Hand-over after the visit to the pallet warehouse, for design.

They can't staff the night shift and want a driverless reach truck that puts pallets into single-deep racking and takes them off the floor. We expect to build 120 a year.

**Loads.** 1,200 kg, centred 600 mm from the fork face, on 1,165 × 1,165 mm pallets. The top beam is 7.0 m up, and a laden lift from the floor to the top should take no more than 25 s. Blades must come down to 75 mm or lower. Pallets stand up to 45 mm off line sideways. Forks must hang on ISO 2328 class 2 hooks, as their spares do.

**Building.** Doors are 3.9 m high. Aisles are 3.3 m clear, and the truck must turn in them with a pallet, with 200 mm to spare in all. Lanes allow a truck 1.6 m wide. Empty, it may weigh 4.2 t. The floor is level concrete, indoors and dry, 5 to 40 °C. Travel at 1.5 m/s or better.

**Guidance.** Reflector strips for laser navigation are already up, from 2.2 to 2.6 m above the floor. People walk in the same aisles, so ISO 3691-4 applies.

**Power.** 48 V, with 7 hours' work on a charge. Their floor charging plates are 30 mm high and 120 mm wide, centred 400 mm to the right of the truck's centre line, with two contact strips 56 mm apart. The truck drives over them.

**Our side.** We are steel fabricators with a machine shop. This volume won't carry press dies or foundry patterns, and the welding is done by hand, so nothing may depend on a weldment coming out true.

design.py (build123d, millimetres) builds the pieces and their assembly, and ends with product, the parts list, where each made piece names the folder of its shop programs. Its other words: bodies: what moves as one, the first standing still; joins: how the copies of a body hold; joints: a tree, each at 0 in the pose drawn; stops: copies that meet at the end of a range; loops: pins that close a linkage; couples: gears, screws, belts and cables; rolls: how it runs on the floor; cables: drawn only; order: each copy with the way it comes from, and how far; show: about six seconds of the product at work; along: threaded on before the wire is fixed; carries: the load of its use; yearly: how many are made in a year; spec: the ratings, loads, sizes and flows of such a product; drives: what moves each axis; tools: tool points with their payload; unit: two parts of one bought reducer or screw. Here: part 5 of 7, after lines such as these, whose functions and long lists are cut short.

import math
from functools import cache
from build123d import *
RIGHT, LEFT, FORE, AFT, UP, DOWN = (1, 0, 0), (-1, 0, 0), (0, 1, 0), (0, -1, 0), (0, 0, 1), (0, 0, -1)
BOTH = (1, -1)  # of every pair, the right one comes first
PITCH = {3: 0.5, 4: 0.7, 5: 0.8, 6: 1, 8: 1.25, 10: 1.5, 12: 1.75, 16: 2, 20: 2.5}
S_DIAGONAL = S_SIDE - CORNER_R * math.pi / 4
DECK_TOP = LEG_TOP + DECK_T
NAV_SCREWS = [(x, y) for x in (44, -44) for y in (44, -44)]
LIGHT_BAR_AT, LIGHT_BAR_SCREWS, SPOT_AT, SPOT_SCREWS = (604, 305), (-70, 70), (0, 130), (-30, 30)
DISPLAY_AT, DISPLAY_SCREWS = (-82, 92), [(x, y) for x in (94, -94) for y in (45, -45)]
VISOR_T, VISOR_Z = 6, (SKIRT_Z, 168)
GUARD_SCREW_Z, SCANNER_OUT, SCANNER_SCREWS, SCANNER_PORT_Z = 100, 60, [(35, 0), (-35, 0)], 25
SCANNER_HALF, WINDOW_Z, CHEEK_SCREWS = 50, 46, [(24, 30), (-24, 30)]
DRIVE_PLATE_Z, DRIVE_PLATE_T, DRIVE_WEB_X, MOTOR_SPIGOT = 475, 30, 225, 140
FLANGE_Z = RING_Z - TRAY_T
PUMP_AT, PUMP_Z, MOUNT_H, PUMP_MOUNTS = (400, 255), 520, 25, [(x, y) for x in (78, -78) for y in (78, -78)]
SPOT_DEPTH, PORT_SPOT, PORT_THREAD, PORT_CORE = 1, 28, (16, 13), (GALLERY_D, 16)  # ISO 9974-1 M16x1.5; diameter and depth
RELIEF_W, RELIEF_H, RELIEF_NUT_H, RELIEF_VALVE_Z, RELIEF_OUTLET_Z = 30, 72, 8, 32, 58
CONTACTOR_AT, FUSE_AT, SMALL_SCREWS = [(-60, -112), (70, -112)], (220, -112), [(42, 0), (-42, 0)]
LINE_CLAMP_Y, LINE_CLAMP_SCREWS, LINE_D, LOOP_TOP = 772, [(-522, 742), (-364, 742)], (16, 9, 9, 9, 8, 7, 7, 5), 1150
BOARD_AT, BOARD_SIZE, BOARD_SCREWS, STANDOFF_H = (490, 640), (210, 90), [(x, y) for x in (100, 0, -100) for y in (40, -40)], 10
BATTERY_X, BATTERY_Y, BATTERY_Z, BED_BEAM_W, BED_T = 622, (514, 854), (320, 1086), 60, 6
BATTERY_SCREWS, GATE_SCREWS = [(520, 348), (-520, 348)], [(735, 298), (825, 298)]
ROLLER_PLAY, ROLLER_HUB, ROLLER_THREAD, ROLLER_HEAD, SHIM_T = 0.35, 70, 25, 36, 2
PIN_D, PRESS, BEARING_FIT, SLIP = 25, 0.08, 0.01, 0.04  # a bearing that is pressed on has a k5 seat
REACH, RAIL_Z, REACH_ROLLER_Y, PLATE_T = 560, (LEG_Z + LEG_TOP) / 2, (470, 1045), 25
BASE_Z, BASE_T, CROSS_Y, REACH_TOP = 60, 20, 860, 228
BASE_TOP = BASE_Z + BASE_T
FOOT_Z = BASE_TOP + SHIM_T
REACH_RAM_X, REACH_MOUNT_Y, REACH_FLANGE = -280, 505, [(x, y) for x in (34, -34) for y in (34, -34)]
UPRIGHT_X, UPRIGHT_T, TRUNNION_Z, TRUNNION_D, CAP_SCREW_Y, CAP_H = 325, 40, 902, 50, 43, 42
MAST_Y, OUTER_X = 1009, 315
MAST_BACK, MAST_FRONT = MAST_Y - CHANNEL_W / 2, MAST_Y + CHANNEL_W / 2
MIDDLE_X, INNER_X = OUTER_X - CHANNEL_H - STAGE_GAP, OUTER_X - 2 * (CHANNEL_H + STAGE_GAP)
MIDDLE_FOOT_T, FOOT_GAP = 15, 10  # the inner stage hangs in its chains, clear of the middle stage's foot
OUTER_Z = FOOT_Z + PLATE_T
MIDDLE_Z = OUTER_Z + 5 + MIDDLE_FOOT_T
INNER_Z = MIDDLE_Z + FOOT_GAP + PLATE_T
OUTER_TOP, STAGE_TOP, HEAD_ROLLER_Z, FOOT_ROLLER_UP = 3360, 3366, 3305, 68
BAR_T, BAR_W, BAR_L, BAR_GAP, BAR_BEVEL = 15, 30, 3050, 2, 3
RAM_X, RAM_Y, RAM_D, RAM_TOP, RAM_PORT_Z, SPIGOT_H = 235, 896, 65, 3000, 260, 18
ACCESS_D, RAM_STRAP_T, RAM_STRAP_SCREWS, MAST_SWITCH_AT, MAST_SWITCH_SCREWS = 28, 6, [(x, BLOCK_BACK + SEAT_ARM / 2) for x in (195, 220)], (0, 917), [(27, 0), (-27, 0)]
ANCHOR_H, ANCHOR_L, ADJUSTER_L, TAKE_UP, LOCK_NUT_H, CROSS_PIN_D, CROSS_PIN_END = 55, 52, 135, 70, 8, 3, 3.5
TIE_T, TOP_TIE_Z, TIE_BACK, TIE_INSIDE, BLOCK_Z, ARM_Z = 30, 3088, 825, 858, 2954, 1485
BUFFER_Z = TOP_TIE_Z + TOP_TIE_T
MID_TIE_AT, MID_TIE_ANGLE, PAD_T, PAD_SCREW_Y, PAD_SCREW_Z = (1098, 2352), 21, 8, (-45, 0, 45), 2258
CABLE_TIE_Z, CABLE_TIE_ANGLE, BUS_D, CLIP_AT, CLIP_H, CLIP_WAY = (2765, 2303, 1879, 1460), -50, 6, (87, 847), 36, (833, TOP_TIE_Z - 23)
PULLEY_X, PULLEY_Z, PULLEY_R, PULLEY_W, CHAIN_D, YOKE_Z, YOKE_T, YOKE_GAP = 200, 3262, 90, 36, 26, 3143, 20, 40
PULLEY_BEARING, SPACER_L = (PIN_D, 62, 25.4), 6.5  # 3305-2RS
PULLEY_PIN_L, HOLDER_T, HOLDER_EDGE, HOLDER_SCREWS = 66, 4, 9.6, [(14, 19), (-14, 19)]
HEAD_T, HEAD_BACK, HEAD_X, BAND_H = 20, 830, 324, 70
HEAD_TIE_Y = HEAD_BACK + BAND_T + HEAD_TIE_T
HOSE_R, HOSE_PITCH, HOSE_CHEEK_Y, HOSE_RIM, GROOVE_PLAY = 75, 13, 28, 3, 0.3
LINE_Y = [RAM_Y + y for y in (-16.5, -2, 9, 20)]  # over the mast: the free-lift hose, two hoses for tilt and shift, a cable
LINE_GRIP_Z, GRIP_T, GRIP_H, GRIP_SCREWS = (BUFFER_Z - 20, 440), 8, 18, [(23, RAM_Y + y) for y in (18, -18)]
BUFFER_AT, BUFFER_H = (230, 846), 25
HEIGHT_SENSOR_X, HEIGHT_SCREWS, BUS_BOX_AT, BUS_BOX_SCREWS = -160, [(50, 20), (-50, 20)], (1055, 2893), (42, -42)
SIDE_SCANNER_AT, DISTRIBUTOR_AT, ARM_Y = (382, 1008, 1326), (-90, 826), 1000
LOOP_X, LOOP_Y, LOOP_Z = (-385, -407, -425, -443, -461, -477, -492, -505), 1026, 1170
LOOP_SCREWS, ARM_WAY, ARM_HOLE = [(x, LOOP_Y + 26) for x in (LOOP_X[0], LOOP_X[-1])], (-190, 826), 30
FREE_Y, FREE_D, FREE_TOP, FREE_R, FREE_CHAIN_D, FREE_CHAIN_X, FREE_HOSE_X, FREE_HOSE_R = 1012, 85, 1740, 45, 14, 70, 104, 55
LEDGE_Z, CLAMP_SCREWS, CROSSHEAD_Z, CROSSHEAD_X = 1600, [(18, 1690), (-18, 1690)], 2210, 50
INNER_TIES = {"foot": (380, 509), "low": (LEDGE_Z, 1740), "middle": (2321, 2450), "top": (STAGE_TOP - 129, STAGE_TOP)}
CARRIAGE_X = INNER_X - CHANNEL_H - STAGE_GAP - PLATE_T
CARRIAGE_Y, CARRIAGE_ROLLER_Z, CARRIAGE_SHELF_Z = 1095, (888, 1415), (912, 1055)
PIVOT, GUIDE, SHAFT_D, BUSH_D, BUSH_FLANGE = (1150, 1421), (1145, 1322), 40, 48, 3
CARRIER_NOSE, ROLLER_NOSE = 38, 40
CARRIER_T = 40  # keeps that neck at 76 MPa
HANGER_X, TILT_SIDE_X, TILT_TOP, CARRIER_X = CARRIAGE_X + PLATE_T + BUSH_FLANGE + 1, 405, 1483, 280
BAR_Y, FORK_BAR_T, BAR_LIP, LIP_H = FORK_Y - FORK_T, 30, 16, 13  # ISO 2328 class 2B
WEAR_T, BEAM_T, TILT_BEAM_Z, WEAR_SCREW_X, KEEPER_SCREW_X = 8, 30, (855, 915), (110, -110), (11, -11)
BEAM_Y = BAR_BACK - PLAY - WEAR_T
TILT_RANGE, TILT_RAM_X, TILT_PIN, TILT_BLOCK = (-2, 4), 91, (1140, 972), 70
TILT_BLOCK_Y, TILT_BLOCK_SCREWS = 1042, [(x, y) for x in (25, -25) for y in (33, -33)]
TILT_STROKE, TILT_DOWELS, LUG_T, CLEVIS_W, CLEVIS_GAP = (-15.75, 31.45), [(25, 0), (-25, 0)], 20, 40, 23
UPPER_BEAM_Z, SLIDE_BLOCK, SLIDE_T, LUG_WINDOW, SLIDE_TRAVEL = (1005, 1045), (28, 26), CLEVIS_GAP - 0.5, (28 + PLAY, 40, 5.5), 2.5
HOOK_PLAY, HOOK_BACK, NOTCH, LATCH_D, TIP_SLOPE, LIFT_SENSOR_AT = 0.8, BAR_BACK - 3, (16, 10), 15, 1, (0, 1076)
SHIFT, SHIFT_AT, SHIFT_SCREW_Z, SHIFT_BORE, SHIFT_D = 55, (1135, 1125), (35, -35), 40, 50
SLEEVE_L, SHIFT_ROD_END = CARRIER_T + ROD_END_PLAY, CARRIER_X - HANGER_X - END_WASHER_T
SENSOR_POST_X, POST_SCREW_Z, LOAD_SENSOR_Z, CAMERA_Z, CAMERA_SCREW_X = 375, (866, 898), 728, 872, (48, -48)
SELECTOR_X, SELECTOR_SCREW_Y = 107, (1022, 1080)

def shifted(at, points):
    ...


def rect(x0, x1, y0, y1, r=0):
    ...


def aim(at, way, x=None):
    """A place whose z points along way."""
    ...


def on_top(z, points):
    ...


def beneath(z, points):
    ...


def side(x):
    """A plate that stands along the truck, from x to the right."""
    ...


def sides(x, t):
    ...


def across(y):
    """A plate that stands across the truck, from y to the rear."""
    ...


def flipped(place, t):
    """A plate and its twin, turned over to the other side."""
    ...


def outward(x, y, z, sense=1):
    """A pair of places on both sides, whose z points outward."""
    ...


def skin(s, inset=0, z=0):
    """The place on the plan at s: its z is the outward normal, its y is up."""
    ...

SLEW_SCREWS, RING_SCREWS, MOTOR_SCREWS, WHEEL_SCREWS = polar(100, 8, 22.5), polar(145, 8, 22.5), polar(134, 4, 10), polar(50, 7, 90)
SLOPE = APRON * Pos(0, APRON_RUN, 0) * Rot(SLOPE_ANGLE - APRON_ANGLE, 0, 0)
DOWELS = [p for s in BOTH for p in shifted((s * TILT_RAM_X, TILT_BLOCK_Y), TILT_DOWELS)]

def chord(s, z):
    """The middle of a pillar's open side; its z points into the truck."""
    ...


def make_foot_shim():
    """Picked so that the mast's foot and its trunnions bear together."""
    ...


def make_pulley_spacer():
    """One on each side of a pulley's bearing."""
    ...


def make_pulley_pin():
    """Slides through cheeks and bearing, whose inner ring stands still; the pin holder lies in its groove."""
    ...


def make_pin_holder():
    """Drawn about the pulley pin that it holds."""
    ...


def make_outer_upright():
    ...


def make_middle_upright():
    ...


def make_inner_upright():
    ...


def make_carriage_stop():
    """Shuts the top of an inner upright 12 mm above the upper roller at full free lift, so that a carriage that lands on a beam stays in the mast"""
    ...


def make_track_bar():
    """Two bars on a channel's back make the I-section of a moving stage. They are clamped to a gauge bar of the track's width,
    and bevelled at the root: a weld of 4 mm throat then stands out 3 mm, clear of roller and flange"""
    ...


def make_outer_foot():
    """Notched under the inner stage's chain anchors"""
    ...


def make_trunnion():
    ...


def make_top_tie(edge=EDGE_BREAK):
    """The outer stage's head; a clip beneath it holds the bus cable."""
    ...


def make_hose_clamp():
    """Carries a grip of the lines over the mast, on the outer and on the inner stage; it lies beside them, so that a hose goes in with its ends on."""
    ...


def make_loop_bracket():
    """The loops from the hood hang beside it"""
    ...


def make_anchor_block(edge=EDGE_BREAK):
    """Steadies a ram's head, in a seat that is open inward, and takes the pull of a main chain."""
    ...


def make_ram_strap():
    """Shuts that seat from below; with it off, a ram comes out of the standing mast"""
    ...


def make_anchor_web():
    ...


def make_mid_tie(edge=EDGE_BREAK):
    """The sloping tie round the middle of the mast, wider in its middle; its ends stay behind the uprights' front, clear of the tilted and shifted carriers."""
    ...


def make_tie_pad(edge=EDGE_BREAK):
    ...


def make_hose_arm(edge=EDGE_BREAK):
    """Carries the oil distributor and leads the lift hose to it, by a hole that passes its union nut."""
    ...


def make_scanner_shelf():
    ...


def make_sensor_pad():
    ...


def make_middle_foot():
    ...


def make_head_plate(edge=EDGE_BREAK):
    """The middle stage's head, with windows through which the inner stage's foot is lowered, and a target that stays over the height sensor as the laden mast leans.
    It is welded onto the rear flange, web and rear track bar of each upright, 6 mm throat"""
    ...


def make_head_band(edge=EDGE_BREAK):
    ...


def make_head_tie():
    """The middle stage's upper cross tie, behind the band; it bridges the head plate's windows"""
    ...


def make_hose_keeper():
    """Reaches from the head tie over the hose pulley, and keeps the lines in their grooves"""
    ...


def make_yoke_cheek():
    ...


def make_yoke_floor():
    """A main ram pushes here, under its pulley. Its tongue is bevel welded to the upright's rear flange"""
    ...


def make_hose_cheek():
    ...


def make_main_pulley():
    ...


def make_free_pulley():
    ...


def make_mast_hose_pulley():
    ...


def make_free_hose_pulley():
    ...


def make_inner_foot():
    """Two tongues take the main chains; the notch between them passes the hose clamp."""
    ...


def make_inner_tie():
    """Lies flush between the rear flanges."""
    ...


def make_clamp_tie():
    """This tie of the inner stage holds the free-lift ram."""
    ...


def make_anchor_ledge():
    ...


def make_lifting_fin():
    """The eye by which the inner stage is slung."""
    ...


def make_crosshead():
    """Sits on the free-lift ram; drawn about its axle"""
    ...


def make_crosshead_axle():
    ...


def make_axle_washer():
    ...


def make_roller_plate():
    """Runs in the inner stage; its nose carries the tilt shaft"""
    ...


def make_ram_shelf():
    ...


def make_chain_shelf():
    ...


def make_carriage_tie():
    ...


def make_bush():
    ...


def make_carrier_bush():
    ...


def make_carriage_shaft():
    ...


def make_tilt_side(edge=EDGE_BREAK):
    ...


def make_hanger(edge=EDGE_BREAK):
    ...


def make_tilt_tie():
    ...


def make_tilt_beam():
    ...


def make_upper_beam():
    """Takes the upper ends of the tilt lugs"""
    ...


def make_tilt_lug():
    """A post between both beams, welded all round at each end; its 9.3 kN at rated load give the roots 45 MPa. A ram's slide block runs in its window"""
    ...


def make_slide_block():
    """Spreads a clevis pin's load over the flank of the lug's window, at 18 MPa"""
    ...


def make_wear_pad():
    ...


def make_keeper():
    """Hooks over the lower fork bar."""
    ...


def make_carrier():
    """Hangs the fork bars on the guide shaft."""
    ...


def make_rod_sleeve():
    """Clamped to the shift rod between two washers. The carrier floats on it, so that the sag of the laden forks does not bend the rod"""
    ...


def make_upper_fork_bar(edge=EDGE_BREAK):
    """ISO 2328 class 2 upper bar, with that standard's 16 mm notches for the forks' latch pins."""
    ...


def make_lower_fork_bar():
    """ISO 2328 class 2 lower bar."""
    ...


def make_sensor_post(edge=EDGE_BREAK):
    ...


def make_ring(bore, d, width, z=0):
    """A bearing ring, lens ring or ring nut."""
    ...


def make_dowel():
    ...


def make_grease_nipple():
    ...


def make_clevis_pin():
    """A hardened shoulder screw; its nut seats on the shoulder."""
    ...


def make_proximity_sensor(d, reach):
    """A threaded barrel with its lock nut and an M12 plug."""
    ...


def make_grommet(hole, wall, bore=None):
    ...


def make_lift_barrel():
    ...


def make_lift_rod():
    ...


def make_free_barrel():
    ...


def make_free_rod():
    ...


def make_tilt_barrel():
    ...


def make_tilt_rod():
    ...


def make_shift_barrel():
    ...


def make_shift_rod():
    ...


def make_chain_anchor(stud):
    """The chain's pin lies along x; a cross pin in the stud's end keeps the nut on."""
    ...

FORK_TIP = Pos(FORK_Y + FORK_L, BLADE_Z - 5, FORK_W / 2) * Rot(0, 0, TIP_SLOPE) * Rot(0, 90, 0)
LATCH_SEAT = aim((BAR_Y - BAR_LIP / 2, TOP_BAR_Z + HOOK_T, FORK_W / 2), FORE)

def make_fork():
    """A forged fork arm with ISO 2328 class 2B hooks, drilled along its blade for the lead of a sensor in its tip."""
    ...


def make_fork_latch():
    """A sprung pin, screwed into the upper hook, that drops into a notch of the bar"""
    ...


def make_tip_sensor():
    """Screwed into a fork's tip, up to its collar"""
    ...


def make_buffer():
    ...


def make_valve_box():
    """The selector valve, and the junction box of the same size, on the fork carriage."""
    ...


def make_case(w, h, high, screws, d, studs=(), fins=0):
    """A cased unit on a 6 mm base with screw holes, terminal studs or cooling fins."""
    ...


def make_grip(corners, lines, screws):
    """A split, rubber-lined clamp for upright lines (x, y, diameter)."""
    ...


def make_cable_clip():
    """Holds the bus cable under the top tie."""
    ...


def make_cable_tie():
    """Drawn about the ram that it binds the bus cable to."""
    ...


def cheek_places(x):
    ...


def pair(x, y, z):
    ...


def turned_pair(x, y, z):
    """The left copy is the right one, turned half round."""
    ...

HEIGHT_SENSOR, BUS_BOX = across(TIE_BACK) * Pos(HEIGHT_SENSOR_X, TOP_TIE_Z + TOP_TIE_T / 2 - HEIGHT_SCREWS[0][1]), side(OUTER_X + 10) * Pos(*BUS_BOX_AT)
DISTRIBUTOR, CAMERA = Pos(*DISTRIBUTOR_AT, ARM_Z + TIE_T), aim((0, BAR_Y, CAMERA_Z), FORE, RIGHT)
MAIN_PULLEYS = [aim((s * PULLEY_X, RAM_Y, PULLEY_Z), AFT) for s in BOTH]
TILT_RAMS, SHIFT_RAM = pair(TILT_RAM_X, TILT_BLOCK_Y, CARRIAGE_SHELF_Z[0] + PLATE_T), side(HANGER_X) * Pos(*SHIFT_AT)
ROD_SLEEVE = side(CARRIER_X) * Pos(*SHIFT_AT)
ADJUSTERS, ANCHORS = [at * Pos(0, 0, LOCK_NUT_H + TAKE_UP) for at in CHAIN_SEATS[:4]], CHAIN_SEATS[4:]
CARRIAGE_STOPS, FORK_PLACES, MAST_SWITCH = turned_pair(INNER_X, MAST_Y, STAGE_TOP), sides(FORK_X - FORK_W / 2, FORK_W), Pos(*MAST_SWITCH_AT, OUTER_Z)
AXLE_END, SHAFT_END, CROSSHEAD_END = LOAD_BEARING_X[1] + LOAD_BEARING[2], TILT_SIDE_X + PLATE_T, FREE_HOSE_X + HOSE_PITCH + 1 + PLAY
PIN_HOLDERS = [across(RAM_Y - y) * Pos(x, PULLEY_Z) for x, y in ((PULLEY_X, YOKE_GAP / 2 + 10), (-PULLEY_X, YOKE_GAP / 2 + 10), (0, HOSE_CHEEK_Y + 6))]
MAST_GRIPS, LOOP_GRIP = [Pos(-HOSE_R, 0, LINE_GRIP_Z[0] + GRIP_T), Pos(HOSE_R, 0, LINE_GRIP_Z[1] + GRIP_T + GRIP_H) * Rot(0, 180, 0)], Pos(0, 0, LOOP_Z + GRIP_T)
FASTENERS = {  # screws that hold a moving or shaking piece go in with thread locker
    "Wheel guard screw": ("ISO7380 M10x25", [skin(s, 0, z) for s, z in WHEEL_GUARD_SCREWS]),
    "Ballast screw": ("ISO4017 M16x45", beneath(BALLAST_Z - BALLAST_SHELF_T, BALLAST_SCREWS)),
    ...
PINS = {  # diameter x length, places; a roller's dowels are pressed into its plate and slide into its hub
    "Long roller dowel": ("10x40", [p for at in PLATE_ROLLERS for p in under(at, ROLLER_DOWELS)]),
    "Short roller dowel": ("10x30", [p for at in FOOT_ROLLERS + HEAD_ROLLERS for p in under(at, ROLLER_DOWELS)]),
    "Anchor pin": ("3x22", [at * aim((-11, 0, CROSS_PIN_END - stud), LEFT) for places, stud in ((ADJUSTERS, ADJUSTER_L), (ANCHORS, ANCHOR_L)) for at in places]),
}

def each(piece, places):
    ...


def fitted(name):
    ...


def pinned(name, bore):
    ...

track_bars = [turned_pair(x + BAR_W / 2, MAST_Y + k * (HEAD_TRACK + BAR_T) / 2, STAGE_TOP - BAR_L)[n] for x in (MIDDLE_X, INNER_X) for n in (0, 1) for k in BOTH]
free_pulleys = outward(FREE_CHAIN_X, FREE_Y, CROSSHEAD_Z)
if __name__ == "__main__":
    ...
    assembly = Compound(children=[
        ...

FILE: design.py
        *each(make_foot_shim(), flipped(Pos(0, 0, BASE_TOP), SHIM_T)),  # Foot shim
        Pos(0, 0, FOOT_Z) * make_outer_foot(),  # Outer foot-1
        *each(make_outer_upright(), turned_pair(OUTER_X, MAST_Y, OUTER_Z)),  # Outer upright
        *each(make_trunnion(), outward(OUTER_X, MAST_Y, TRUNNION_Z)),  # Trunnion
        Pos(0, 0, TOP_TIE_Z) * make_top_tie(),  # Top tie-1
        Pos(-HOSE_R, 0, LINE_GRIP_Z[0]) * make_hose_clamp(),  # Hose clamp-1
        Pos(HOSE_R, 2 * RAM_Y, LINE_GRIP_Z[1]) * Rot(0, 0, 180) * make_hose_clamp(),  # Hose clamp-2
        *each(make_grip(shifted((0, RAM_Y), rect(-11, GRIP_SCREWS[0][0] + 11, -29, 29, 4)), [(0, y, d) for y, d in zip(LINE_Y, LINE_D)], GRIP_SCREWS), MAST_GRIPS),  # Mast grip
        Pos(0, 0, LOOP_Z) * make_loop_bracket(),  # Loop bracket-1
        LOOP_GRIP * make_grip(rect(LOOP_X[-1] - 12, LOOP_X[0] + 16, LOOP_Y - 13, LOOP_Y + 36, 4), [(x, LOOP_Y, d) for x, d in zip(LOOP_X, LINE_D)], LOOP_SCREWS),  # Loop grip-1
        Pos(*ARM_WAY, ARM_Z + TIE_T) * make_grommet(ARM_HOLE, TIE_T),  # Arm grommet-1
        *each(make_anchor_block(), flipped(Pos(0, 0, BLOCK_Z), TIE_T)),  # Anchor block
        *each(make_ram_strap(), flipped(Pos(0, 0, BLOCK_Z - RAM_STRAP_T), RAM_STRAP_T)),  # Ram strap
        *each(make_anchor_web(), flipped(across(TIE_INSIDE - 1), 10)),  # Anchor web
        *each(make_tie_pad(), sides(OUTER_X, PAD_T)),  # Tie pad
        Pos(0, *MID_TIE_AT) * Rot(MID_TIE_ANGLE, 0, 0) * make_mid_tie(),  # Mid tie-1
        Pos(0, 0, ARM_Z) * make_hose_arm(),  # Hose arm-1

        Pos(*SIDE_SCANNER_AT) * Pos(0, 0, -VISOR_T) * make_scanner_shelf(),  # Scanner shelf-1
        BUS_BOX * Pos(0, 0, -10) * make_sensor_pad(),  # Sensor pad-1
        BUS_BOX * make_case(44, 68, 30, [(0, y) for y in BUS_BOX_SCREWS], 5),  # Bus box-1
        HEIGHT_SENSOR * make_case(84, 100, 60, HEIGHT_SCREWS, 6),  # Height sensor-1
        MAST_SWITCH * make_case(40, 26, 20, MAST_SWITCH_SCREWS, 5),  # Mast switch-1
        Pos() * make_cable_clip(),  # Cable clip-1
        *each(make_cable_tie(), [Pos(RAM_X, RAM_Y, z) * Rot(0, 0, CABLE_TIE_ANGLE) for z in CABLE_TIE_Z]),  # Cable tie
        DISTRIBUTOR * make_case(66, 50, 56, SMALL_SCREWS, 6),  # Oil distributor-1
        *each(make_buffer(), pair(*BUFFER_AT, BUFFER_Z)),  # Buffer
        *each(make_lift_barrel(), turned_pair(RAM_X, RAM_Y, OUTER_Z)),  # Lift barrel
        *each(make_lift_rod(), pair(RAM_X, RAM_Y, OUTER_Z)),  # Lift rod
        *each(make_chain_anchor(ADJUSTER_L), ADJUSTERS),  # Chain adjuster
        *each(make_chain_anchor(ANCHOR_L), ANCHORS),  # Chain anchor
        Pos(0, 0, MIDDLE_Z - MIDDLE_FOOT_T) * make_middle_foot(),  # Middle foot-1
        *each(make_middle_upright(), turned_pair(MIDDLE_X, MAST_Y, MIDDLE_Z)),  # Middle upright
        *each(make_track_bar(), track_bars),  # Track bar
        Pos(0, 0, STAGE_TOP) * make_head_plate(),  # Head plate-1
        Pos(0, 0, STAGE_TOP - BAND_H) * make_head_band(),  # Head band-1
        across(HEAD_TIE_Y) * make_head_tie(),  # Head tie-1
        Pos() * make_hose_keeper(),  # Hose keeper-1
        *each(make_yoke_cheek(), [flipped(across(y), 10)[k] for k in (0, 1) for y in (RAM_Y - YOKE_GAP / 2, RAM_Y + YOKE_GAP / 2 + 10)]),  # Yoke cheek
        *each(make_yoke_floor(), flipped(Pos(0, 0, YOKE_Z), YOKE_T)),  # Yoke floor
        *each(make_hose_cheek(), [across(RAM_Y - HOSE_CHEEK_Y), across(RAM_Y + HOSE_CHEEK_Y + 6)]),  # Hose cheek
        *each(make_main_pulley(), MAIN_PULLEYS),  # Main pulley
        *each(make_ring(PIN_D, 36, PULLEY_BEARING[2], -PULLEY_BEARING[2] / 2), MAIN_PULLEYS + free_pulleys),  # Pulley bearing inner
        *each(make_pulley_spacer(), [at * Rot(turn, 0, 0) * Pos(0, 0, PULLEY_BEARING[2] / 2) for at in MAIN_PULLEYS + free_pulleys for turn in (0, 180)]),  # Pulley spacer
        *each(make_ring(36.1, *PULLEY_BEARING[1:], -PULLEY_BEARING[2] / 2), MAIN_PULLEYS + free_pulleys),  # Pulley bearing outer
        aim((0, RAM_Y, PULLEY_Z), AFT) * make_mast_hose_pulley(),  # Mast hose pulley-1
        *each(make_pulley_pin(), [at * Pos(0, 0, -PULLEY_PIN_L) for at in PIN_HOLDERS]),  # Pulley pin
        *each(make_pin_holder(), PIN_HOLDERS),  # Pin holder
        Pos(0, 0, INNER_Z - PLATE_T) * make_inner_foot(),  # Inner foot-1
        *each(make_inner_upright(), turned_pair(INNER_X, MAST_Y, INNER_Z)),  # Inner upright
        *each(make_carriage_stop(), CARRIAGE_STOPS),  # Carriage stop
        across(MAST_BACK + BAR_T) * make_clamp_tie(),  # Clamp tie-1
        *each(make_inner_tie(), [across(MAST_BACK + BAR_T) * Pos(0, INNER_TIES[k][0]) for k in ("middle", "top", "foot")]),  # Inner tie
        Pos(0, 0, LEDGE_Z) * make_anchor_ledge(),  # Anchor ledge-1
        side(-6) * make_lifting_fin(),  # Lifting fin-1
        Pos(0, FREE_Y, INNER_Z) * make_free_barrel(),  # Free barrel-1
        Pos(0, FREE_Y, INNER_Z) * make_free_rod(),  # Free rod-1
        Pos(0, FREE_Y, CROSSHEAD_Z) * make_crosshead(),  # Crosshead-1
        aim((0, FREE_Y, CROSSHEAD_Z), RIGHT) * make_crosshead_axle(),  # Crosshead axle-1
        *each(make_free_pulley(), free_pulleys),  # Free pulley
        *each(make_free_hose_pulley(), outward(FREE_HOSE_X, FREE_Y, CROSSHEAD_Z)),  # Free hose pulley
        *each(make_axle_washer(), outward(CROSSHEAD_END, FREE_Y, CROSSHEAD_Z)),  # Axle washer
        *each(make_roller_plate(), sides(CARRIAGE_X, PLATE_T)),  # Roller plate
        Pos(0, 0, CARRIAGE_SHELF_Z[0]) * make_ram_shelf(),  # Ram shelf-1
        Pos(0, 0, CARRIAGE_SHELF_Z[1]) * make_chain_shelf(),  # Chain shelf-1
        across(CARRIAGE_Y) * make_carriage_tie(),  # Carriage tie-1
        Pos(-SELECTOR_X, 0, CARRIAGE_SHELF_Z[1] + PLATE_T) * make_valve_box(),  # Selector valve-1
        Pos(SELECTOR_X, 0, CARRIAGE_SHELF_Z[1] + PLATE_T) * make_valve_box(),  # Junction box-1
        *each(make_tilt_barrel(), TILT_RAMS),  # Tilt barrel
        *each(make_tilt_rod(), TILT_RAMS),  # Tilt rod
        *each(make_clevis_pin(), outward(TILT_RAM_X - CLEVIS_W / 2, *TILT_PIN)),  # Clevis pin
        *each(make_dowel(), on_top(CARRIAGE_SHELF_Z[0] + PLATE_T - 12, DOWELS)),  # Dowel
        Pos(*LIFT_SENSOR_AT, CARRIAGE_SHELF_Z[0] + PLATE_T) * make_proximity_sensor(18, PLATE_T + 2),  # Free lift sensor-1
        *each(make_bush(), outward(CARRIAGE_X + PLATE_T, *PIVOT)),  # Bush
        *each(make_carrier_bush(), outward(CARRIER_X + CARRIER_T, *GUIDE)),  # Carrier bush
        *each(make_grease_nipple(), [aim((s * x, y + nose, z), FORE) for x, (y, z), nose in ((CARRIAGE_X + PLATE_T / 2, PIVOT, ROLLER_NOSE), (CARRIER_X + CARRIER_T / 2, GUIDE, CARRIER_NOSE)) for s in BOTH]),  # Grease nipple
        *each(make_carriage_shaft(), [side(0) * Pos(*at) for at in (PIVOT, GUIDE)]),  # Carriage shaft
        *each(make_hanger(), sides(HANGER_X, PLATE_T)),  # Hanger
        *each(make_tilt_side(), sides(TILT_SIDE_X, PLATE_T)),  # Tilt side
        Pos(0, 0, TILT_TOP - 20) * make_tilt_tie(),  # Tilt tie-1
        across(BEAM_Y) * make_tilt_beam(),  # Tilt beam-1
        across(BEAM_Y) * make_upper_beam(),  # Upper beam-1
        *each(make_tilt_lug(), sides(TILT_RAM_X - LUG_T / 2, LUG_T)),  # Tilt lug
        *each(make_slide_block(), [at * Pos(*TILT_PIN) for at in sides(TILT_RAM_X - SLIDE_T / 2, SLIDE_T)]),  # Slide block
        aim((0, BEAM_Y, sum(TILT_BEAM_Z) / 2), FORE, RIGHT) * make_wear_pad(),  # Wear pad-1
        side(-20) * make_keeper(),  # Keeper-1
        SHIFT_RAM * make_shift_barrel(),  # Shift barrel-1
        SHIFT_RAM * make_shift_rod(),  # Shift rod-1
        ROD_SLEEVE * make_rod_sleeve(),  # Rod sleeve-1
        *each(make_carrier(), sides(CARRIER_X, CARRIER_T)),  # Carrier
        across(BAR_Y) * make_upper_fork_bar(),  # Upper fork bar-1
        across(BAR_Y) * make_lower_fork_bar(),  # Lower fork bar-1
        *each(make_fork(), FORK_PLACES),  # Fork
        *each(make_fork_latch(), [at * LATCH_SEAT for at in FORK_PLACES]),  # Fork latch
        *each(make_tip_sensor(), [at * FORK_TIP for at in FORK_PLACES]),  # Tip sensor
        *each(make_sensor_post(), sides(SENSOR_POST_X, PLATE_T)),  # Sensor post
        *each(make_proximity_sensor(12, 36), [aim((s * (SENSOR_POST_X + PLATE_T / 2), BAR_Y, LOAD_SENSOR_Z), AFT) for s in BOTH]),  # Load sensor
        CAMERA * make_case(76, 40, 34, [(x, 0) for x in CAMERA_SCREW_X], 5),  # Pallet camera-1
        *fitted("Wheel guard screw"),  # Wheel guard screw
        *fitted("Ballast screw"),  # Ballast screw
        *fitted("Guard screw"),  # Guard screw
        *fitted("Scanner screw"),  # Scanner screw
        *fitted("Cheek screw"),  # Cheek screw
        *fitted("Front scanner screw"),  # Front scanner screw
        *fitted("Axle screw"),  # Axle screw
        *fitted("Cover screw"),  # Cover screw
        *fitted("Rail screw"),  # Rail screw
        *fitted("Wheel screw"),  # Wheel screw
        *fitted("Ring screw"),  # Ring screw
        *fitted("Slewing screw"),  # Slewing screw
        *fitted("Traction screw"),  # Traction screw
        *fitted("Steering screw"),  # Steering screw
        *fitted("Pinion set screw"),  # Pinion set screw
        *fitted("Pump screw"),  # Pump screw
        *fitted("Strap screw"),  # Strap screw
        *fitted("Manifold screw"),  # Manifold screw
        *fitted("Heat plate screw"),  # Heat plate screw
        *fitted("Inverter screw"),  # Inverter screw
        *fitted("Horn screw"),  # Horn screw
        *fitted("Charger screw"),  # Charger screw
        *fitted("Control screw"),  # Control screw
        *fitted("Board screw"),  # Board screw
        *fitted("Fan screw"),  # Fan screw
        *fitted("Battery screw"),  # Battery screw
        *fitted("Gate screw"),  # Gate screw
        *fitted("Reach flange screw"),  # Reach flange screw
        *fitted("Reach rod screw"),  # Reach rod screw
        *fitted("Long roller screw"),  # Long roller screw
        *fitted("Short roller screw"),  # Short roller screw
        *fitted("Grip screw"),  # Grip screw
        *fitted("Hose keeper screw"),  # Hose keeper screw
        *fitted("Clip screw"),  # Clip screw
        *fitted("Pad screw"),  # Pad screw
        *fitted("Mast switch screw"),  # Mast switch screw
        *fitted("Carriage stop screw"),  # Carriage stop screw
        *fitted("Clevis nut"),  # Clevis nut
        *fitted("Cap screw"),  # Cap screw
        *fitted("Mast foot screw"),  # Mast foot screw
        *fitted("Ram foot screw"),  # Ram foot screw
        *fitted("Ram strap screw"),  # Ram strap screw
        *fitted("Rod set screw"),  # Rod set screw
        *fitted("Crosshead set screw"),  # Crosshead set screw
        *fitted("Ram clamp screw"),  # Ram clamp screw
        *fitted("Crosshead screw"),  # Crosshead screw
        *fitted("Anchor nut"),  # Anchor nut
        *fitted("Adjuster nut"),  # Adjuster nut
        *fitted("Holder screw"),  # Holder screw
        *fitted("Stop rod"),  # Stop rod
        *fitted("Stop rod nut"),  # Stop rod nut
        *fitted("Height sensor screw"),  # Height sensor screw
        *fitted("Bus box screw"),  # Bus box screw
        *fitted("Distributor screw"),  # Distributor screw
        *fitted("Tilt ram screw"),  # Tilt ram screw
        *fitted("Selector screw"),  # Selector screw
        *fitted("Shaft screw"),  # Shaft screw
        *fitted("Wear pad screw"),  # Wear pad screw
        *fitted("Keeper screw"),  # Keeper screw
        *fitted("Shift flange screw"),  # Shift flange screw
        *fitted("Shift rod screw"),  # Shift rod screw
        *fitted("Post screw"),  # Post screw
        *fitted("Camera screw"),  # Camera screw
        *fitted("Navigator screw"),  # Navigator screw
        *fitted("Antenna nut"),  # Antenna nut
        *fitted("Roof lamp screw"),  # Roof lamp screw
        *fitted("Ceiling screw"),  # Ceiling screw
        *fitted("Pillar screw"),  # Pillar screw
        *fitted("Lamp plate screw"),  # Lamp plate screw
        *fitted("Tower screw"),  # Tower screw
        *fitted("Wrap stud"),  # Wrap stud
        *fitted("Wrap nut"),  # Wrap nut
        *fitted("Side panel screw"),  # Side panel screw
        *fitted("Door screw"),  # Door screw
        *fitted("Display screw"),  # Display screw
        *fitted("Console screw"),  # Console screw
        *fitted("Hood screw"),  # Hood screw
        *pinned("Long roller dowel", (5, 16)),  # Long roller dowel
        *pinned("Short roller dowel", (5, 16)),  # Short roller dowel
        *pinned("Anchor pin", (1.8, 23)),  # Anchor pin
    ])


# ---------------------------------------------------------------- the product

S355, S235, DC01 = "structural steel S355", "mild steel S235", "steel DC01"
GREY, MAST, BLACK, WHITE = "#35373c paint", "#3b3f48 paint", "#1a1c22 paint", "#f4f5f7 paint"
MADE = [  # material, finish, copies of each piece
    (S355, GREY, {"Skirt": 1, "Leg": 2, "Rail": 2, "Hub plate": 2, "Deck": 1, "Bulkhead": 1, "Drive web": 2, "Drive plate": 1, "Reach mount": 1, "Bed beam": 2, "Rail stop": 2,
                  "Right pillar": 1, "Left pillar": 1, "Ballast shelf": 1}),
    (S235, GREY, {"Leg cap": 4, "Cover pad": 2, "Pump leg": 2, "Pump shelf": 1, "Bed end": 2, "Bed front": 1, "Battery stop": 1, "Battery gate": 1, "Pillar rib": 6, "Right wall": 1,
                  "Left wall": 1, "Shelf": 1, "Wrap post": 1, "Sill": 1, "Sill tab": 2, "Roof beam": 1, "Roof plate": 1, "Roof fascia": 1, "Roof rib": 2, "Scanner post": 1, "Antenna bar": 1,
                  "Scanner plate": 1, "Lower visor": 2, "Upper visor": 2, "Guard back": 2, "Guard cheek": 4, "Gear tray": 1, "Ballast": 1}),
    (S235, BLACK, {"Wheel guard": 1, "Cover hood": 2, "Cover cheek": 2, "Cover plate": 2}),
    (DC01, GREY, {"Pillar cover": 2, "Hood": 1, "Console": 1, "Ceiling": 1, "Side panel": 2}),
    (DC01, BLACK, {"Door": 1, "Door hook": 2, "Door tongue": 2, "Lamp plate": 2, "Tank strap": 1}),
    (DC01, WHITE, {"Right wrap": 1, "Left wrap": 1}),
    (S355, MAST, {"Reach base": 1, "Reach side": 2, "Reach cross plate": 1, "Reach upright": 2, "Reach gusset": 2, "Trunnion cap": 2, "Outer foot": 1, "Outer upright": 2, "Trunnion": 2, "Top tie": 1,
                  "Hose clamp": 2, "Loop bracket": 1, "Anchor block": 2, "Anchor web": 2, "Tie pad": 2, "Mid tie": 1, "Hose arm": 1, "Scanner shelf": 1, "Sensor pad": 1, "Middle foot": 1, "Middle upright": 2, "Track bar": 8,
                  "Head plate": 1, "Head band": 1, "Yoke cheek": 4, "Yoke floor": 2, "Hose cheek": 2, "Inner foot": 1, "Inner upright": 2, "Clamp tie": 1, "Inner tie": 3, "Anchor ledge": 1, "Lifting fin": 1,
                  "Crosshead": 1, "Roller plate": 2, "Ram shelf": 1, "Chain shelf": 1, "Carriage tie": 1, "Hanger": 2, "Tilt side": 2, "Tilt tie": 1, "Tilt beam": 1, "Keeper": 1, "Carrier": 2,
                  "Upper fork bar": 1, "Lower fork bar": 1, "Sensor post": 2, "Tilt lug": 2, "Upper beam": 1, "Carriage stop": 2, "Ram strap": 2, "Hose keeper": 1}),
    (S355, "steel", {"Stub axle": 2}),
    (S235, "zinc steel", {"Axle spacer": 2, "End washer": 8, "Axle washer": 2, "Pin holder": 3, "Manifold": 1, "Gear shield": 1, "Roller shim": 16, "Foot shim": 2, "Pulley spacer": 8}),
    ("alloy steel 42CrMo4", "blackened steel", {"Ring gear": 1, "Steering pinion": 1, "Pulley pin": 3, "Crosshead axle": 1}),
    ("steel C45", "blackened steel", {"Main pulley": 2, "Free pulley": 2}),
    ("hardened shaft steel", "chrome", {"Carriage shaft": 2}),
    ("phosphor bronze", "bronze", {"Bush": 2, "Carrier bush": 2, "Slide block": 2}),
    ("acetal (POM)", "black plastic", {"Mast hose pulley": 1, "Free hose pulley": 2, "Wear pad": 1}),
    ("aluminium 5052-H32", "aluminium", {"Heat plate": 1, "Button plate": 1}),
    ("HDPE", "black plastic", {"Tank": 1}),
    ("FR4", "green plastic", {"Driver board": 1}),
    (S355, MAST, {"Head tie": 1}),
    (S355, "zinc steel", {"Rod sleeve": 1}),
]


def female(d, places, depth, pitch=None):
    """Tapped holes of a bought unit."""
    return [{"male": False, "d": d, "pitch": pitch or PITCH[d], "from": tuple(at.position), "to": tuple((at * Pos(0, 0, -depth)).position)} for at in places]


def male(d, z0, z1, pitch=None):
    return [{"male": True, "d": d, "pitch": pitch or PITCH[d], "from": (0, 0, z0), "to": (0, 0, z1)}]


NECK, PORT, CARTRIDGE = male(22, 0, -16, 1.5), male(16, 0, -11, 1.5), male(20, 0, -12, 1.5)
CHEEK_HOLES = female(5, cheek_places(SCANNER_HALF), 8)
BASE_HOLE, ROLLER_HOLE = female(12, beneath(0, [(0, 0)]), 22), female(20, beneath(0, [(0, 0)]), ROLLER_THREAD)
BOUGHT = {  # what is bought: {piece: (copies, finish, grams, threads)}
    "polyurethane load wheel 285 x 100 on an iron hub": {"Load tyre": (2, "#8a5a30 rubber", 2300), "Load hub": (2, "cast iron", 13000)},
    "ball bearing 6210-2RS": {"Wheel bearing inner": (4, "steel", 160), "Wheel bearing outer": (4, "steel", 300)},
    "antistatic polyurethane drive wheel 343 x 135": {"Drive rim": (1, "cast iron", 16000), "Drive tyre": (1, "#c9784a rubber", 4800)},
    "helical-bevel gearbox 20:1 for 28 kN wheel load, oil bath, lip seals": {
        "Gearbox": (1, BLACK, 42000, female(10, on_top(FLANGE_Z, RING_SCREWS), 18)), "Gearbox input": (1, "steel", 1100), "Gearbox layshaft": (1, "steel", 5000),
        "Gearbox output": (1, "steel", 7000, female(12, on_top(-10, WHEEL_SCREWS), 20))},
    "sealed four-point slewing bearing 120 x 330": {"Slewing inner": (1, "steel", 9800, female(10, on_top(DRIVE_PLATE_Z, SLEW_SCREWS), 25)), "Slewing outer": (1, "steel", 10500)},
    "induction motor 48 V 6.5 kW with spring brake 80 N m and safety encoder": {
        "Traction motor": (1, BLACK, 33000), "Traction end shield": (1, "aluminium", 3500), "Traction brake": (1, "steel", 7500), "Traction rotor": (1, "steel", 17000)},
    "servo motor 48 V 0.6 kW with planetary gearbox 40:1 and absolute encoder": {
        "Steering motor": (1, BLACK, 7100), "Steering encoder": (1, "aluminium", 600), "Steering rotor": (1, "steel", 1400), "Steering shaft": (1, "steel", 1300)},
    "two-channel gear-tooth sensor M18 24 V": {"Steering sensor": (1, "chrome", 70, male(18, 0, -60, 1))},
    "rubber mount 40 x 25 M8": {"Pump mount": (4, "black rubber", 70, male(8, 0, -10) + female(8, [Pos(0, 0, MOUNT_H)], 12))},
    "pump unit: induction motor 48 V 11 kW, gear pump 17 cm3 with relief valve 20 MPa": {"Pump motor": (1, BLACK, 48000), "Pump end shield": (1, "aluminium", 2500), "Pump": (1, "aluminium", 4000)},
    "push-in tank grommet of NBR rubber": {"Tank seal": (3, "black rubber", 5)},
    "push-in return filter 10 micron": {"Return filter": (1, "aluminium", 900)},
    "push-in breather cap": {"Filler cap": (1, "red plastic", 60)},
    "push-in suction elbow with strainer": {"Suction elbow": (1, "black plastic", 70)},
    "2/2 seat valve cartridge M20x1.5, 250 bar, tight both ways without current, 24 V 0.8 A": {"Valve cartridge": (5, "black plastic", 400, CARTRIDGE)},
    "proportional 2/2 seat valve cartridge M20x1.5, 250 bar, shut without current, 24 V 0.8 A": {"Return cartridge": (4, "black plastic", 420, CARTRIDGE)},
    "pressure-compensated proportional 2/2 lowering valve M20x1.5 with hand release, 250 bar, shut without current, 24 V 0.8 A": {"Lowering valve": (1, "black plastic", 460, CARTRIDGE)},
    "two-channel pressure transducer 250 bar, M16x1.5, 24 V": {"Pressure sensor": (1, "chrome", 90, PORT)},
    "in-line relief valve 50 L/min with swivel stud M16x1.5, set and sealed at 130 bar": {"Lift relief valve": (1, "zinc steel", 950, PORT + female(16, [Pos(0, 0, RELIEF_H)], PORT_THREAD[1], 1.5))},
    "hose fitting M16x1.5": {"Hose fitting": (5, "zinc steel", 60, PORT)},
    "swivel hose elbow M16x1.5": {"Hose elbow": (5, "zinc steel", 90, PORT)},
    "port plug M16x1.5": {"Gallery plug": (1, "zinc steel", 40, PORT)},
    "inverter 48 V 450 A with CAN and brake output": {"Inverter": (2, "black plastic", 3800)},
    "steering inverter 48 V 50 A with CAN": {"Steering inverter": (1, "black plastic", 1100)},
    "contactor 48 V 600 A, coil 24 V": {"Contactor": (2, "black plastic", 1000)},
    "fuse 48 V 425 A in its holder": {"Main fuse": (1, "white plastic", 200)},
    "fuses 48 V 63 A and 15 A in a two-way holder": {"Branch fuses": (1, "white plastic", 120)},
    "battery plug 48 V 500 A with handle, pilot and CAN contacts": {"Battery plug": (1, "black plastic", 520), "Plug contact": (2, "copper", 60)},
    "sprung floor charging contacts 48 V 200 A": {"Charging contacts": (1, "black plastic", 2800), "Charging shoe": (2, "copper", 400)},
    "horn 24 V 12 W": {"Horn": (1, "black plastic", 180)},
    "two-channel inductive safety switch M18 24 V": {"Reach switch": (1, "chrome", 70, male(18, 0, REACH_TOP + 3 - DECK_TOP, 1))},
    "two-channel inductive safety switch, flat, 24 V": {"Mast switch": (1, "yellow plastic", 70)},
    "lithium-ion battery 48 V 700 Ah with protection, thermistors, CAN, pilot-held contactor and ballasted case": {
        "Battery": (1, "#2c2e35 paint", 940000, female(10, [aim((x, BATTERY_Y[1], z), FORE) for x, z in BATTERY_SCREWS], 18))},
    "isolated converter 48 V to 24 V 400 W": {"Converter": (1, "aluminium", 1400)},
    "vehicle computer 24 V 35 W": {"Computer": (1, "grey plastic", 2800)},
    "two-channel safety controller 24 V 10 W with encoder, analogue and relay modules": {"Safety controller": (1, "yellow plastic", 900)},
    "Ethernet switch with radio 24 V 10 W": {"Radio": (1, "blue plastic", 700)},
    "hexagon spacer M3 x 10": {"Standoff": (len(BOARD_SCREWS), "brass", 2, male(3, 0, -4.5) + female(3, [Pos(0, 0, STANDOFF_H)], 7))},
    "split rubber cable entry for eight lines": {"Line clamp": (1, "black rubber", 240)},
    "split rubber cable entry for four lines": {"Lead entry": (1, "black rubber", 130)},
    "block clamp for a 6 mm cable": {"Cable clip": (1, "white plastic", 25)},
    "nylon cable tie 5 x 280": {"Cable tie": (len(CABLE_TIE_Z), "black plastic", 2)},
    "split hose clamp for four lines": {"Mast grip": (2, "black plastic", 40)},
    "split hose clamp for eight lines": {"Loop grip": (1, "black plastic", 110)},
    "snap-in rubber grommet": {"Deck grommet": (4, "black rubber", 14), "Roof grommet": (1, "black rubber", 7), "Head grommet": (1, "black rubber", 4), "Post grommet": (3, "black rubber", 1),
                               "Skirt grommet": (2, "black rubber", 4), "Arm grommet": (1, "black rubber", 9)},
    "fan 120 mm 24 V 4 W with finger guard": {"Fan": (2, "black plastic", 170)},
    "safety laser scanner 24 V 4 W": {"Scanner base": (4, "#f2c500 plastic", 250, female(6, beneath(0, SCANNER_SCREWS), 12)),
                                      "Scanner head": (3, "black plastic", 450, CHEEK_HOLES), "Side scanner head": (1, "#f2c500 plastic", 450, CHEEK_HOLES)},
    "navigation laser scanner 24 V 10 W": {"Navigator base": (1, "#2f62b5 paint", 400, female(6, beneath(0, NAV_SCREWS), 14)), "Navigator body": (1, "black plastic", 350), "Navigator window": (1, "#c8202c plastic", 50)},
    "puck antenna M16": {"Antenna": (2, "#30343f plastic", 110, male(16, -6, -24) + female(8, [Pos(0, 0, 38)], 12))},
    "whip antenna M8": {"Whip antenna": (1, "white plastic", 30, male(8, 0, -10))},
    "signal tower, four LED lamps, 24 V 4 W": {"Signal tower": (2, "black plastic", 260), "Red lens": (2, "#ff4048 plastic", 25), "White lens": (4, "white plastic", 25), "Blue lens": (2, "#5a68ff plastic", 25)},
    "LED status lamp 24 V 5 W": {"Light bar": (1, "black plastic", 220, female(5, on_top(0, [(0, y) for y in LIGHT_BAR_SCREWS]), 12)), "Light bar lens": (1, "#3cf0b0 plastic", 40)},
    "LED warning spot 24 V 6 W": {"Spot lamp": (1, "grey plastic", 180, female(5, on_top(0, [(x, 0) for x in SPOT_SCREWS]), 12))},
    "emergency stop button 22 mm, two channels": {"Stop button": (4, "#f2c500 plastic", 60, NECK), "Stop mushroom": (4, "#d8202a plastic", 15)},
    "selector switch 22 mm": {"Selector knob": (2, "black plastic", 40, NECK)},
    "lit push button 22 mm": {"Push button": (3, "chrome", 35, NECK)},
    "ring nut M22x1.5": {"Panel nut": (9, "black plastic", 3, female(22, [Pos(0, 0, 6)], 6, 1.5))},
    "touch display 7 inch 24 V 8 W": {"Display": (1, "aluminium", 750, female(4, beneath(0, DISPLAY_SCREWS), 6.5)), "Display mask": (1, "black plastic", 15), "Display glass": (1, "#bfe2f5 plastic", 35)},
    "snap-in flush pull 100 x 26": {"Door pull": (2, "black plastic", 20), "Console pull": (2, "black plastic", 20)},
    "large washer ISO 7093, 6.4 x 18": {"Door washer": (2, "zinc steel", 3)},
    "hydraulic cylinder 50/28 x 560 with position transducer and self-aligning rod coupler": {"Reach barrel": (1, BLACK, 7500), "Reach rod": (1, "chrome", 3800, female(16, [Pos(0, 0, CROSS_Y - PLATE_T - REACH_MOUNT_Y)], 26))},
    "hydraulic plunger cylinder 50 x 2600 with hose-burst valve and end cushion": {
        "Lift barrel": (2, MAST, 24500, BASE_HOLE + female(16, [aim((-RAM_D / 2, 0, RAM_PORT_Z - OUTER_Z), LEFT)], 16, 1.5)), "Lift rod": (2, "chrome", 44500)},
    "hydraulic plunger cylinder 70 x 1270 with hose-burst valve": {
        "Free barrel": (1, MAST, 24500, BASE_HOLE + female(8, [aim((x, MAST_BACK + BAR_T - FREE_Y, z - INNER_Z), AFT) for x, z in CLAMP_SCREWS], 14)), "Free rod": (1, "chrome", 43500)},
    "hydraulic block cylinder 40/20 x 47 with clevis and position sensor": {"Tilt barrel": (2, MAST, 2800, female(8, beneath(0, TILT_BLOCK_SCREWS), 17)), "Tilt rod": (2, "chrome", 600)},
    "hydraulic cylinder 40/20 x 110 with position sensor": {
        "Shift barrel": (1, MAST, 1700, female(10, on_top(0, [(0, y) for y in SHIFT_SCREW_Z]), 18)), "Shift rod": (1, "chrome", 700, female(12, [Pos(0, 0, SHIFT_ROD_END)], 24))},
    "hardened shoulder screw ISO 7379, 16 x 40": {"Clevis pin": (2, "blackened steel", 115, male(12, CLEVIS_W, CLEVIS_W + 18))},
    "ISO2338 10x24": {"Dowel": (4, "steel", 15)},
    "hardened pull dowel pin ISO 8735, 10 m6 x 40": {"Long roller dowel": (16, "steel", 22)},
    "hardened pull dowel pin ISO 8735, 10 m6 x 30": {"Short roller dowel": (16, "steel", 16)},
    "spring pin ISO 8752, 3 x 22": {"Anchor pin": (8, "blackened steel", 1)},
    "grease nipple DIN 71412 A, M6": {"Grease nipple": (4, "zinc steel", 3, male(6, 0, -5.5))},
    "forged fork arm 100 x 40 x 1000, ISO 2328 class 2B, proof loaded to ISO 2330, drilled for a tip sensor": {"Fork": (2, BLACK, 45500, female(18, [LATCH_SEAT], 22, 1.5) + female(6, [FORK_TIP * Pos(0, 0, -3)], 37, 0.75))},
    "sprung fork latch pin 15 mm, M18x1.5": {"Fork latch": (2, "zinc steel", 70, male(18, 0, -18, 1.5))},
    "photoelectric sensor M6 24 V": {"Tip sensor": (2, "chrome", 8, male(6, -3, -37, 0.75))},
    "sealed bolt-on combined roller bearing 117, M20, dowel hole and slot": {"Carriage roller": (8, "steel", 2600, ROLLER_HOLE), "Foot roller": (4, "steel", 2600, ROLLER_HOLE)},
    "sealed bolt-on combined roller bearing 83, M20, dowel hole and slot": {"Head roller": (4, "steel", 1300, ROLLER_HOLE)},
    "double-row ball bearing 3305-2RS": {"Pulley bearing inner": (4, "steel", 100), "Pulley bearing outer": (4, "steel", 250)},
    "leaf chain anchor M16": {"Chain anchor": (4, "zinc steel", 320, male(16, 0, -ANCHOR_L))},
    "leaf chain anchor M16 with long adjusting stud": {"Chain adjuster": (4, "zinc steel", 440, male(16, 0, -ADJUSTER_L))},
    "polyurethane buffer 24 x 25 M8": {"Buffer": (2, "white rubber", 20, male(8, 0, -12))},
    "bus junction box with M12 sockets": {"Bus box": (1, "white plastic", 150)},
    "laser height sensor 24 V 3 W": {"Height sensor": (1, "#c9cbcc plastic", 700)},
    "laser distance sensor M18 24 V": {"Free lift sensor": (1, "chrome", 60, male(18, 0, -PLATE_T - 2, 1))},
    "four-way oil distributor": {"Oil distributor": (1, "zinc steel", 1400)},
    "selector valve 6/2, 24 V 0.8 A": {"Selector valve": (1, "zinc steel", 1300, female(6, beneath(0, [(0, y) for y in SELECTOR_SCREW_Y]), 14))},
    "sensor junction box with M12 sockets": {"Junction box": (1, "black plastic", 250, female(6, beneath(0, [(0, y) for y in SELECTOR_SCREW_Y]), 14))},
    "photoelectric sensor M12 24 V": {"Load sensor": (2, "#3d8fe0 plastic", 30, male(12, 0, -36, 1))},
    "3D pallet camera 24 V 5 W": {"Pallet camera": (1, "black plastic", 300)},
}

PIECES, COUNT = {}, {}
for material, finish, counts in MADE:
    COUNT |= counts
    PIECES |= {name: {"folder": name.lower().replace(" ", "_"), "material": material, "finish": finish} for name in counts}
for unit, parts in BOUGHT.items():
    for name, (COUNT[name], finish, grams, *threads) in parts.items():
        PIECES[name] = {"bought": unit, "finish": finish, "grams": grams} | ({"threads": threads[0]} if threads else {})

for name, (code, places) in FASTENERS.items():
    PIECES[name], COUNT[name] = {"bought": code, "finish": "zinc steel"}, len(places)
for name, length in (("Long roller screw", 50), ("Short roller screw", 40)):
    PIECES[name] |= {"bought": f"countersunk screw DIN 7991 M20 x {length}, class 10.9", "threads": male(20, -8, -length)}
PIECES["Wrap stud"] |= {"bought": "weld stud ISO13918 PT M8x16", "material": S235, "threads": male(8, 1, 16)}
PIECES["Wrap nut"] |= {"bought": "serrated flange nut DIN6923 M8", "threads": female(8, [Pos(0, 0, 6.8)], 6.8)}
PIECES["Fork"] |= {"material": "alloy steel 42CrMo4"}


def c(*names):
    """Copies: "Leg" is all of them, "Leg-2" one, "Roller-1-4" a run."""
    out = []
    for name in names:
        piece, *run = name.split("-")
        first, last = (int(run[0]), int(run[-1])) if run else (1, COUNT[piece])
        out += [f"{piece}-{k}" for k in range(first, last + 1)]
    return out


def joined(how, base, *names):
    """Joins the copies of each name to those of base, in equal shares."""
    out = []
    for name in names:
        a, b = c(base), c(name)
        n = max(len(a), len(b))
        out += [[b[k * len(b) // n], a[k * len(a) // n], how] for k in range(n)]
    return out


def put(way, travel, *names):
    """One step for each name."""
    return [{"put": c(name), "from": tuple(way), "travel": travel} for name in names]


def both_sides(travel, *names, sense=1):
    """The right half of each name's copies comes from the right, the rest from the left."""
    return [{"put": copies[len(copies) // 2:] if s < 0 else copies[:len(copies) // 2], "from": (s * sense, 0, 0), "travel": travel} for copies in map(c, names) for s in BOTH]


def unit(way, travel, *names):
    """The parts of a bought unit go in together."""
    return [{"put": c(*names), "from": tuple(way), "travel": travel}]


def way_of(place):
    return tuple(round(v, 4) for v in Plane(place).z_dir)


def driven(*names, then=(), nut=28):
    """Fasteners go in along their own axes; then is the rest of their way, from there outward."""
    steps = []
    for name in names:
        code, places = (FASTENERS | PINS)[name.split("-")[0]]
        ways = {}
        for copy in c(name):
            way = way_of(places[int(copy.split("-")[1]) - 1])
            ways.setdefault(way, []).append(copy)
        travel = int(code.partition("x")[2] or nut) + 3
        steps += [{"put": copies} | ({"path": [far(way, travel), *then]} if then else {"from": way, "travel": travel}) for way, copies in ways.items()]
    return steps


def first(*names):
    return [{"put": c(*names)}]


def group(name, steps, *moves):
    """Built aside, then brought in; the moves lead from its place outward."""
    return [{"group": name, "steps": steps}, {"put": ["@" + name], "path": moves}]


def led(names, *moves):
    return [{"put": c(*names), "path": moves}]


def far(way, length):
    return tuple(round(v * length, 2) for v in way)


def corner_guard(k):
    s = BOTH[k - 1]
    way = way_of(skin(s * S_DIAGONAL))
    return group(f"guard {k}", first(f"Lower visor-{k}") + put(UP, 200, f"Guard back-{k}", f"Guard cheek-{2 * k - 1}-{2 * k}", f"Upper visor-{k}")
                 + unit(way, 300, f"Scanner base-{k}", f"Scanner head-{k}") + driven(f"Scanner screw-{2 * k - 1}-{2 * k}", f"Cheek screw-{4 * k - 3}-{4 * k}"),
                 far(way, 500)) + driven(f"Guard screw-{2 * k - 1}-{2 * k}") + led([f"Skirt grommet-{k}"], far(way, -30), (0, 0, -200))


def load_wheel(k):
    """Both bearings are pressed into the hub on the bench; the wheel then goes on its axle by the inner rings and their spacer."""
    way, a, b = (BOTH[k - 1], 0, 0), 2 * k - 1, 2 * k
    return (group(f"load wheel {k}", first(f"Load hub-{k}", f"Load tyre-{k}") + unit(far(way, -1), 200, f"Wheel bearing inner-{a}", f"Wheel bearing outer-{a}") + put(way, 200, f"Axle spacer-{k}")
                  + unit(way, 200, f"Wheel bearing inner-{b}", f"Wheel bearing outer-{b}"), far(way, 200)) + put(way, 200, f"End washer-{k}") + driven(f"Axle screw-{k}"))


def wheel_cover(k):
    return group(f"wheel cover {k}", first(f"Cover hood-{k}") + put((BOTH[k - 1], 0, 0), 100, f"Cover plate-{k}") + put((-BOTH[k - 1], 0, 0), 100, f"Cover cheek-{k}"), (0, 0, 400)) + driven(f"Cover screw-{2 * k - 1}-{2 * k}")


def pulley(name, k, n, way, *moves):
    return group(f"{name.lower()} {k}", first(f"{name}-{k}") + unit(way, 80, f"Pulley bearing inner-{n}", f"Pulley bearing outer-{n}")
                 + put(way, 80, f"Pulley spacer-{2 * n - 1}") + put(far(way, -1), 80, f"Pulley spacer-{2 * n}"), *moves)


def wrap(name, s, studs):
    return group(name.lower(), first(name) + put(FORE, 30, f"Wrap stud-{studs}"), far((0.08 * s, -1, 0), 700)) + driven(f"Wrap nut-{studs}", then=[(0, 0, 420), (-90 * s, 0, 0), (0, -300, 0)], nut=20)


def side_panel(k):
    way = (BOTH[k - 1], 0, 0)
    return group(f"side panel {k}", first(f"Side panel-{k}") + put(far(way, -1), 30, f"Wrap stud-{8 + k}"), far(way, 100)) + driven(f"Wrap nut-{8 + k}", f"Side panel screw-{k}")


def adjuster(k, *moves):
    return group(f"adjuster {k}", first(f"Chain adjuster-{k}") + put(DOWN, ADJUSTER_L, f"Adjuster nut-{k}"), (0, 0, 60), *moves)


def tower(k):
    way = way_of(skin(BOTH[k - 1] * S_DIAGONAL))
    return (put(way, 200, f"Lamp plate-{k}") + unit(way, 200, f"Signal tower-{k}", f"Red lens-{k}", f"White lens-{2 * k - 1}-{2 * k}", f"Blue lens-{k}")
            + led([f"Pillar cover-{k}"], far(way_of(chord(BOTH[k - 1], 0)), 200), (0, 0, -20), (0, -500, 0)))


OUT, IN = way_of(SLOPE), far(way_of(SLOPE), -1)
CHASSIS = (first("Deck") + put(DOWN, 300, "Skirt") + put(AFT, 200, "Ballast shelf")
           + [step for k in (1, 2) for step in group(f"leg {k}", first(f"Leg-{k}") + put(FORE, 20, f"Leg cap-{2 * k - 1}") + put(AFT, 20, f"Leg cap-{2 * k}"), (0, 0, -300))]
           + put(DOWN, 300, "Rail", "Reach mount") + both_sides(200, "Cover pad")
           + [step for k, s in enumerate(BOTH, 1) for step in group(f"hub {k}", first(f"Hub plate-{k}") + put((s, 0, 0), 200, f"Stub axle-{k}"), (s * 300, 0, 0))]
           + put(UP, 1000, "Bulkhead", "Drive web", "Gear tray", "Drive plate", "Pump leg", "Pump shelf", "Wrap post", "Bed beam", "Bed front") + both_sides(200, "Bed end") + put(RIGHT, 200, "Battery stop")
           + group("right pillar", first("Right pillar") + put(way_of(chord(1, 0)), 200, "Pillar rib-1-3"), (0, 0, 1200))
           + group("left pillar", first("Left pillar") + put(way_of(chord(-1, 0)), 200, "Pillar rib-4-6"), (0, 0, 1200))
           + put(UP, 300, "Shelf") + put(RIGHT, 300, "Right wall") + put(LEFT, 300, "Left wall")
           + group("sill", first("Sill") + put(FORE, 100, "Sill tab"), (0, -200, 0)) + put(AFT, 200, "Roof beam")
           + group("roof", first("Roof plate") + put(DOWN, 200, "Roof fascia", "Roof rib") + put(UP, 300, "Scanner post", "Antenna bar", "Scanner plate"), (0, 0, 300)))
RUNNING_GEAR = (
    put(DOWN, 300, "Wheel guard") + driven("Wheel guard screw")
    + group("drive unit", first("Gearbox", "Gearbox input", "Gearbox layshaft", "Gearbox output") + unit(RIGHT, 250, "Drive rim", "Drive tyre") + driven("Wheel screw")
            + put(UP, 200, "Gear shield", "Ring gear") + unit(UP, 200, "Slewing inner", "Slewing outer") + driven("Ring screw"), (0, 0, -600)) + driven("Slewing screw")
    + unit(DOWN, 300, "Charging contacts", "Charging shoe") + put(DOWN, 300, "Horn") + driven("Charger screw", "Horn screw") + load_wheel(1) + load_wheel(2))
OVER_SHELF = [(0, 0, 1120), (0, 1000, 0)]  # out of the top of the bay, and forward under the roof
UNDER_FLANGE = [(0, 0, 150), (-60, 0, 0), (0, 0, 150), (0, 500, 0)]
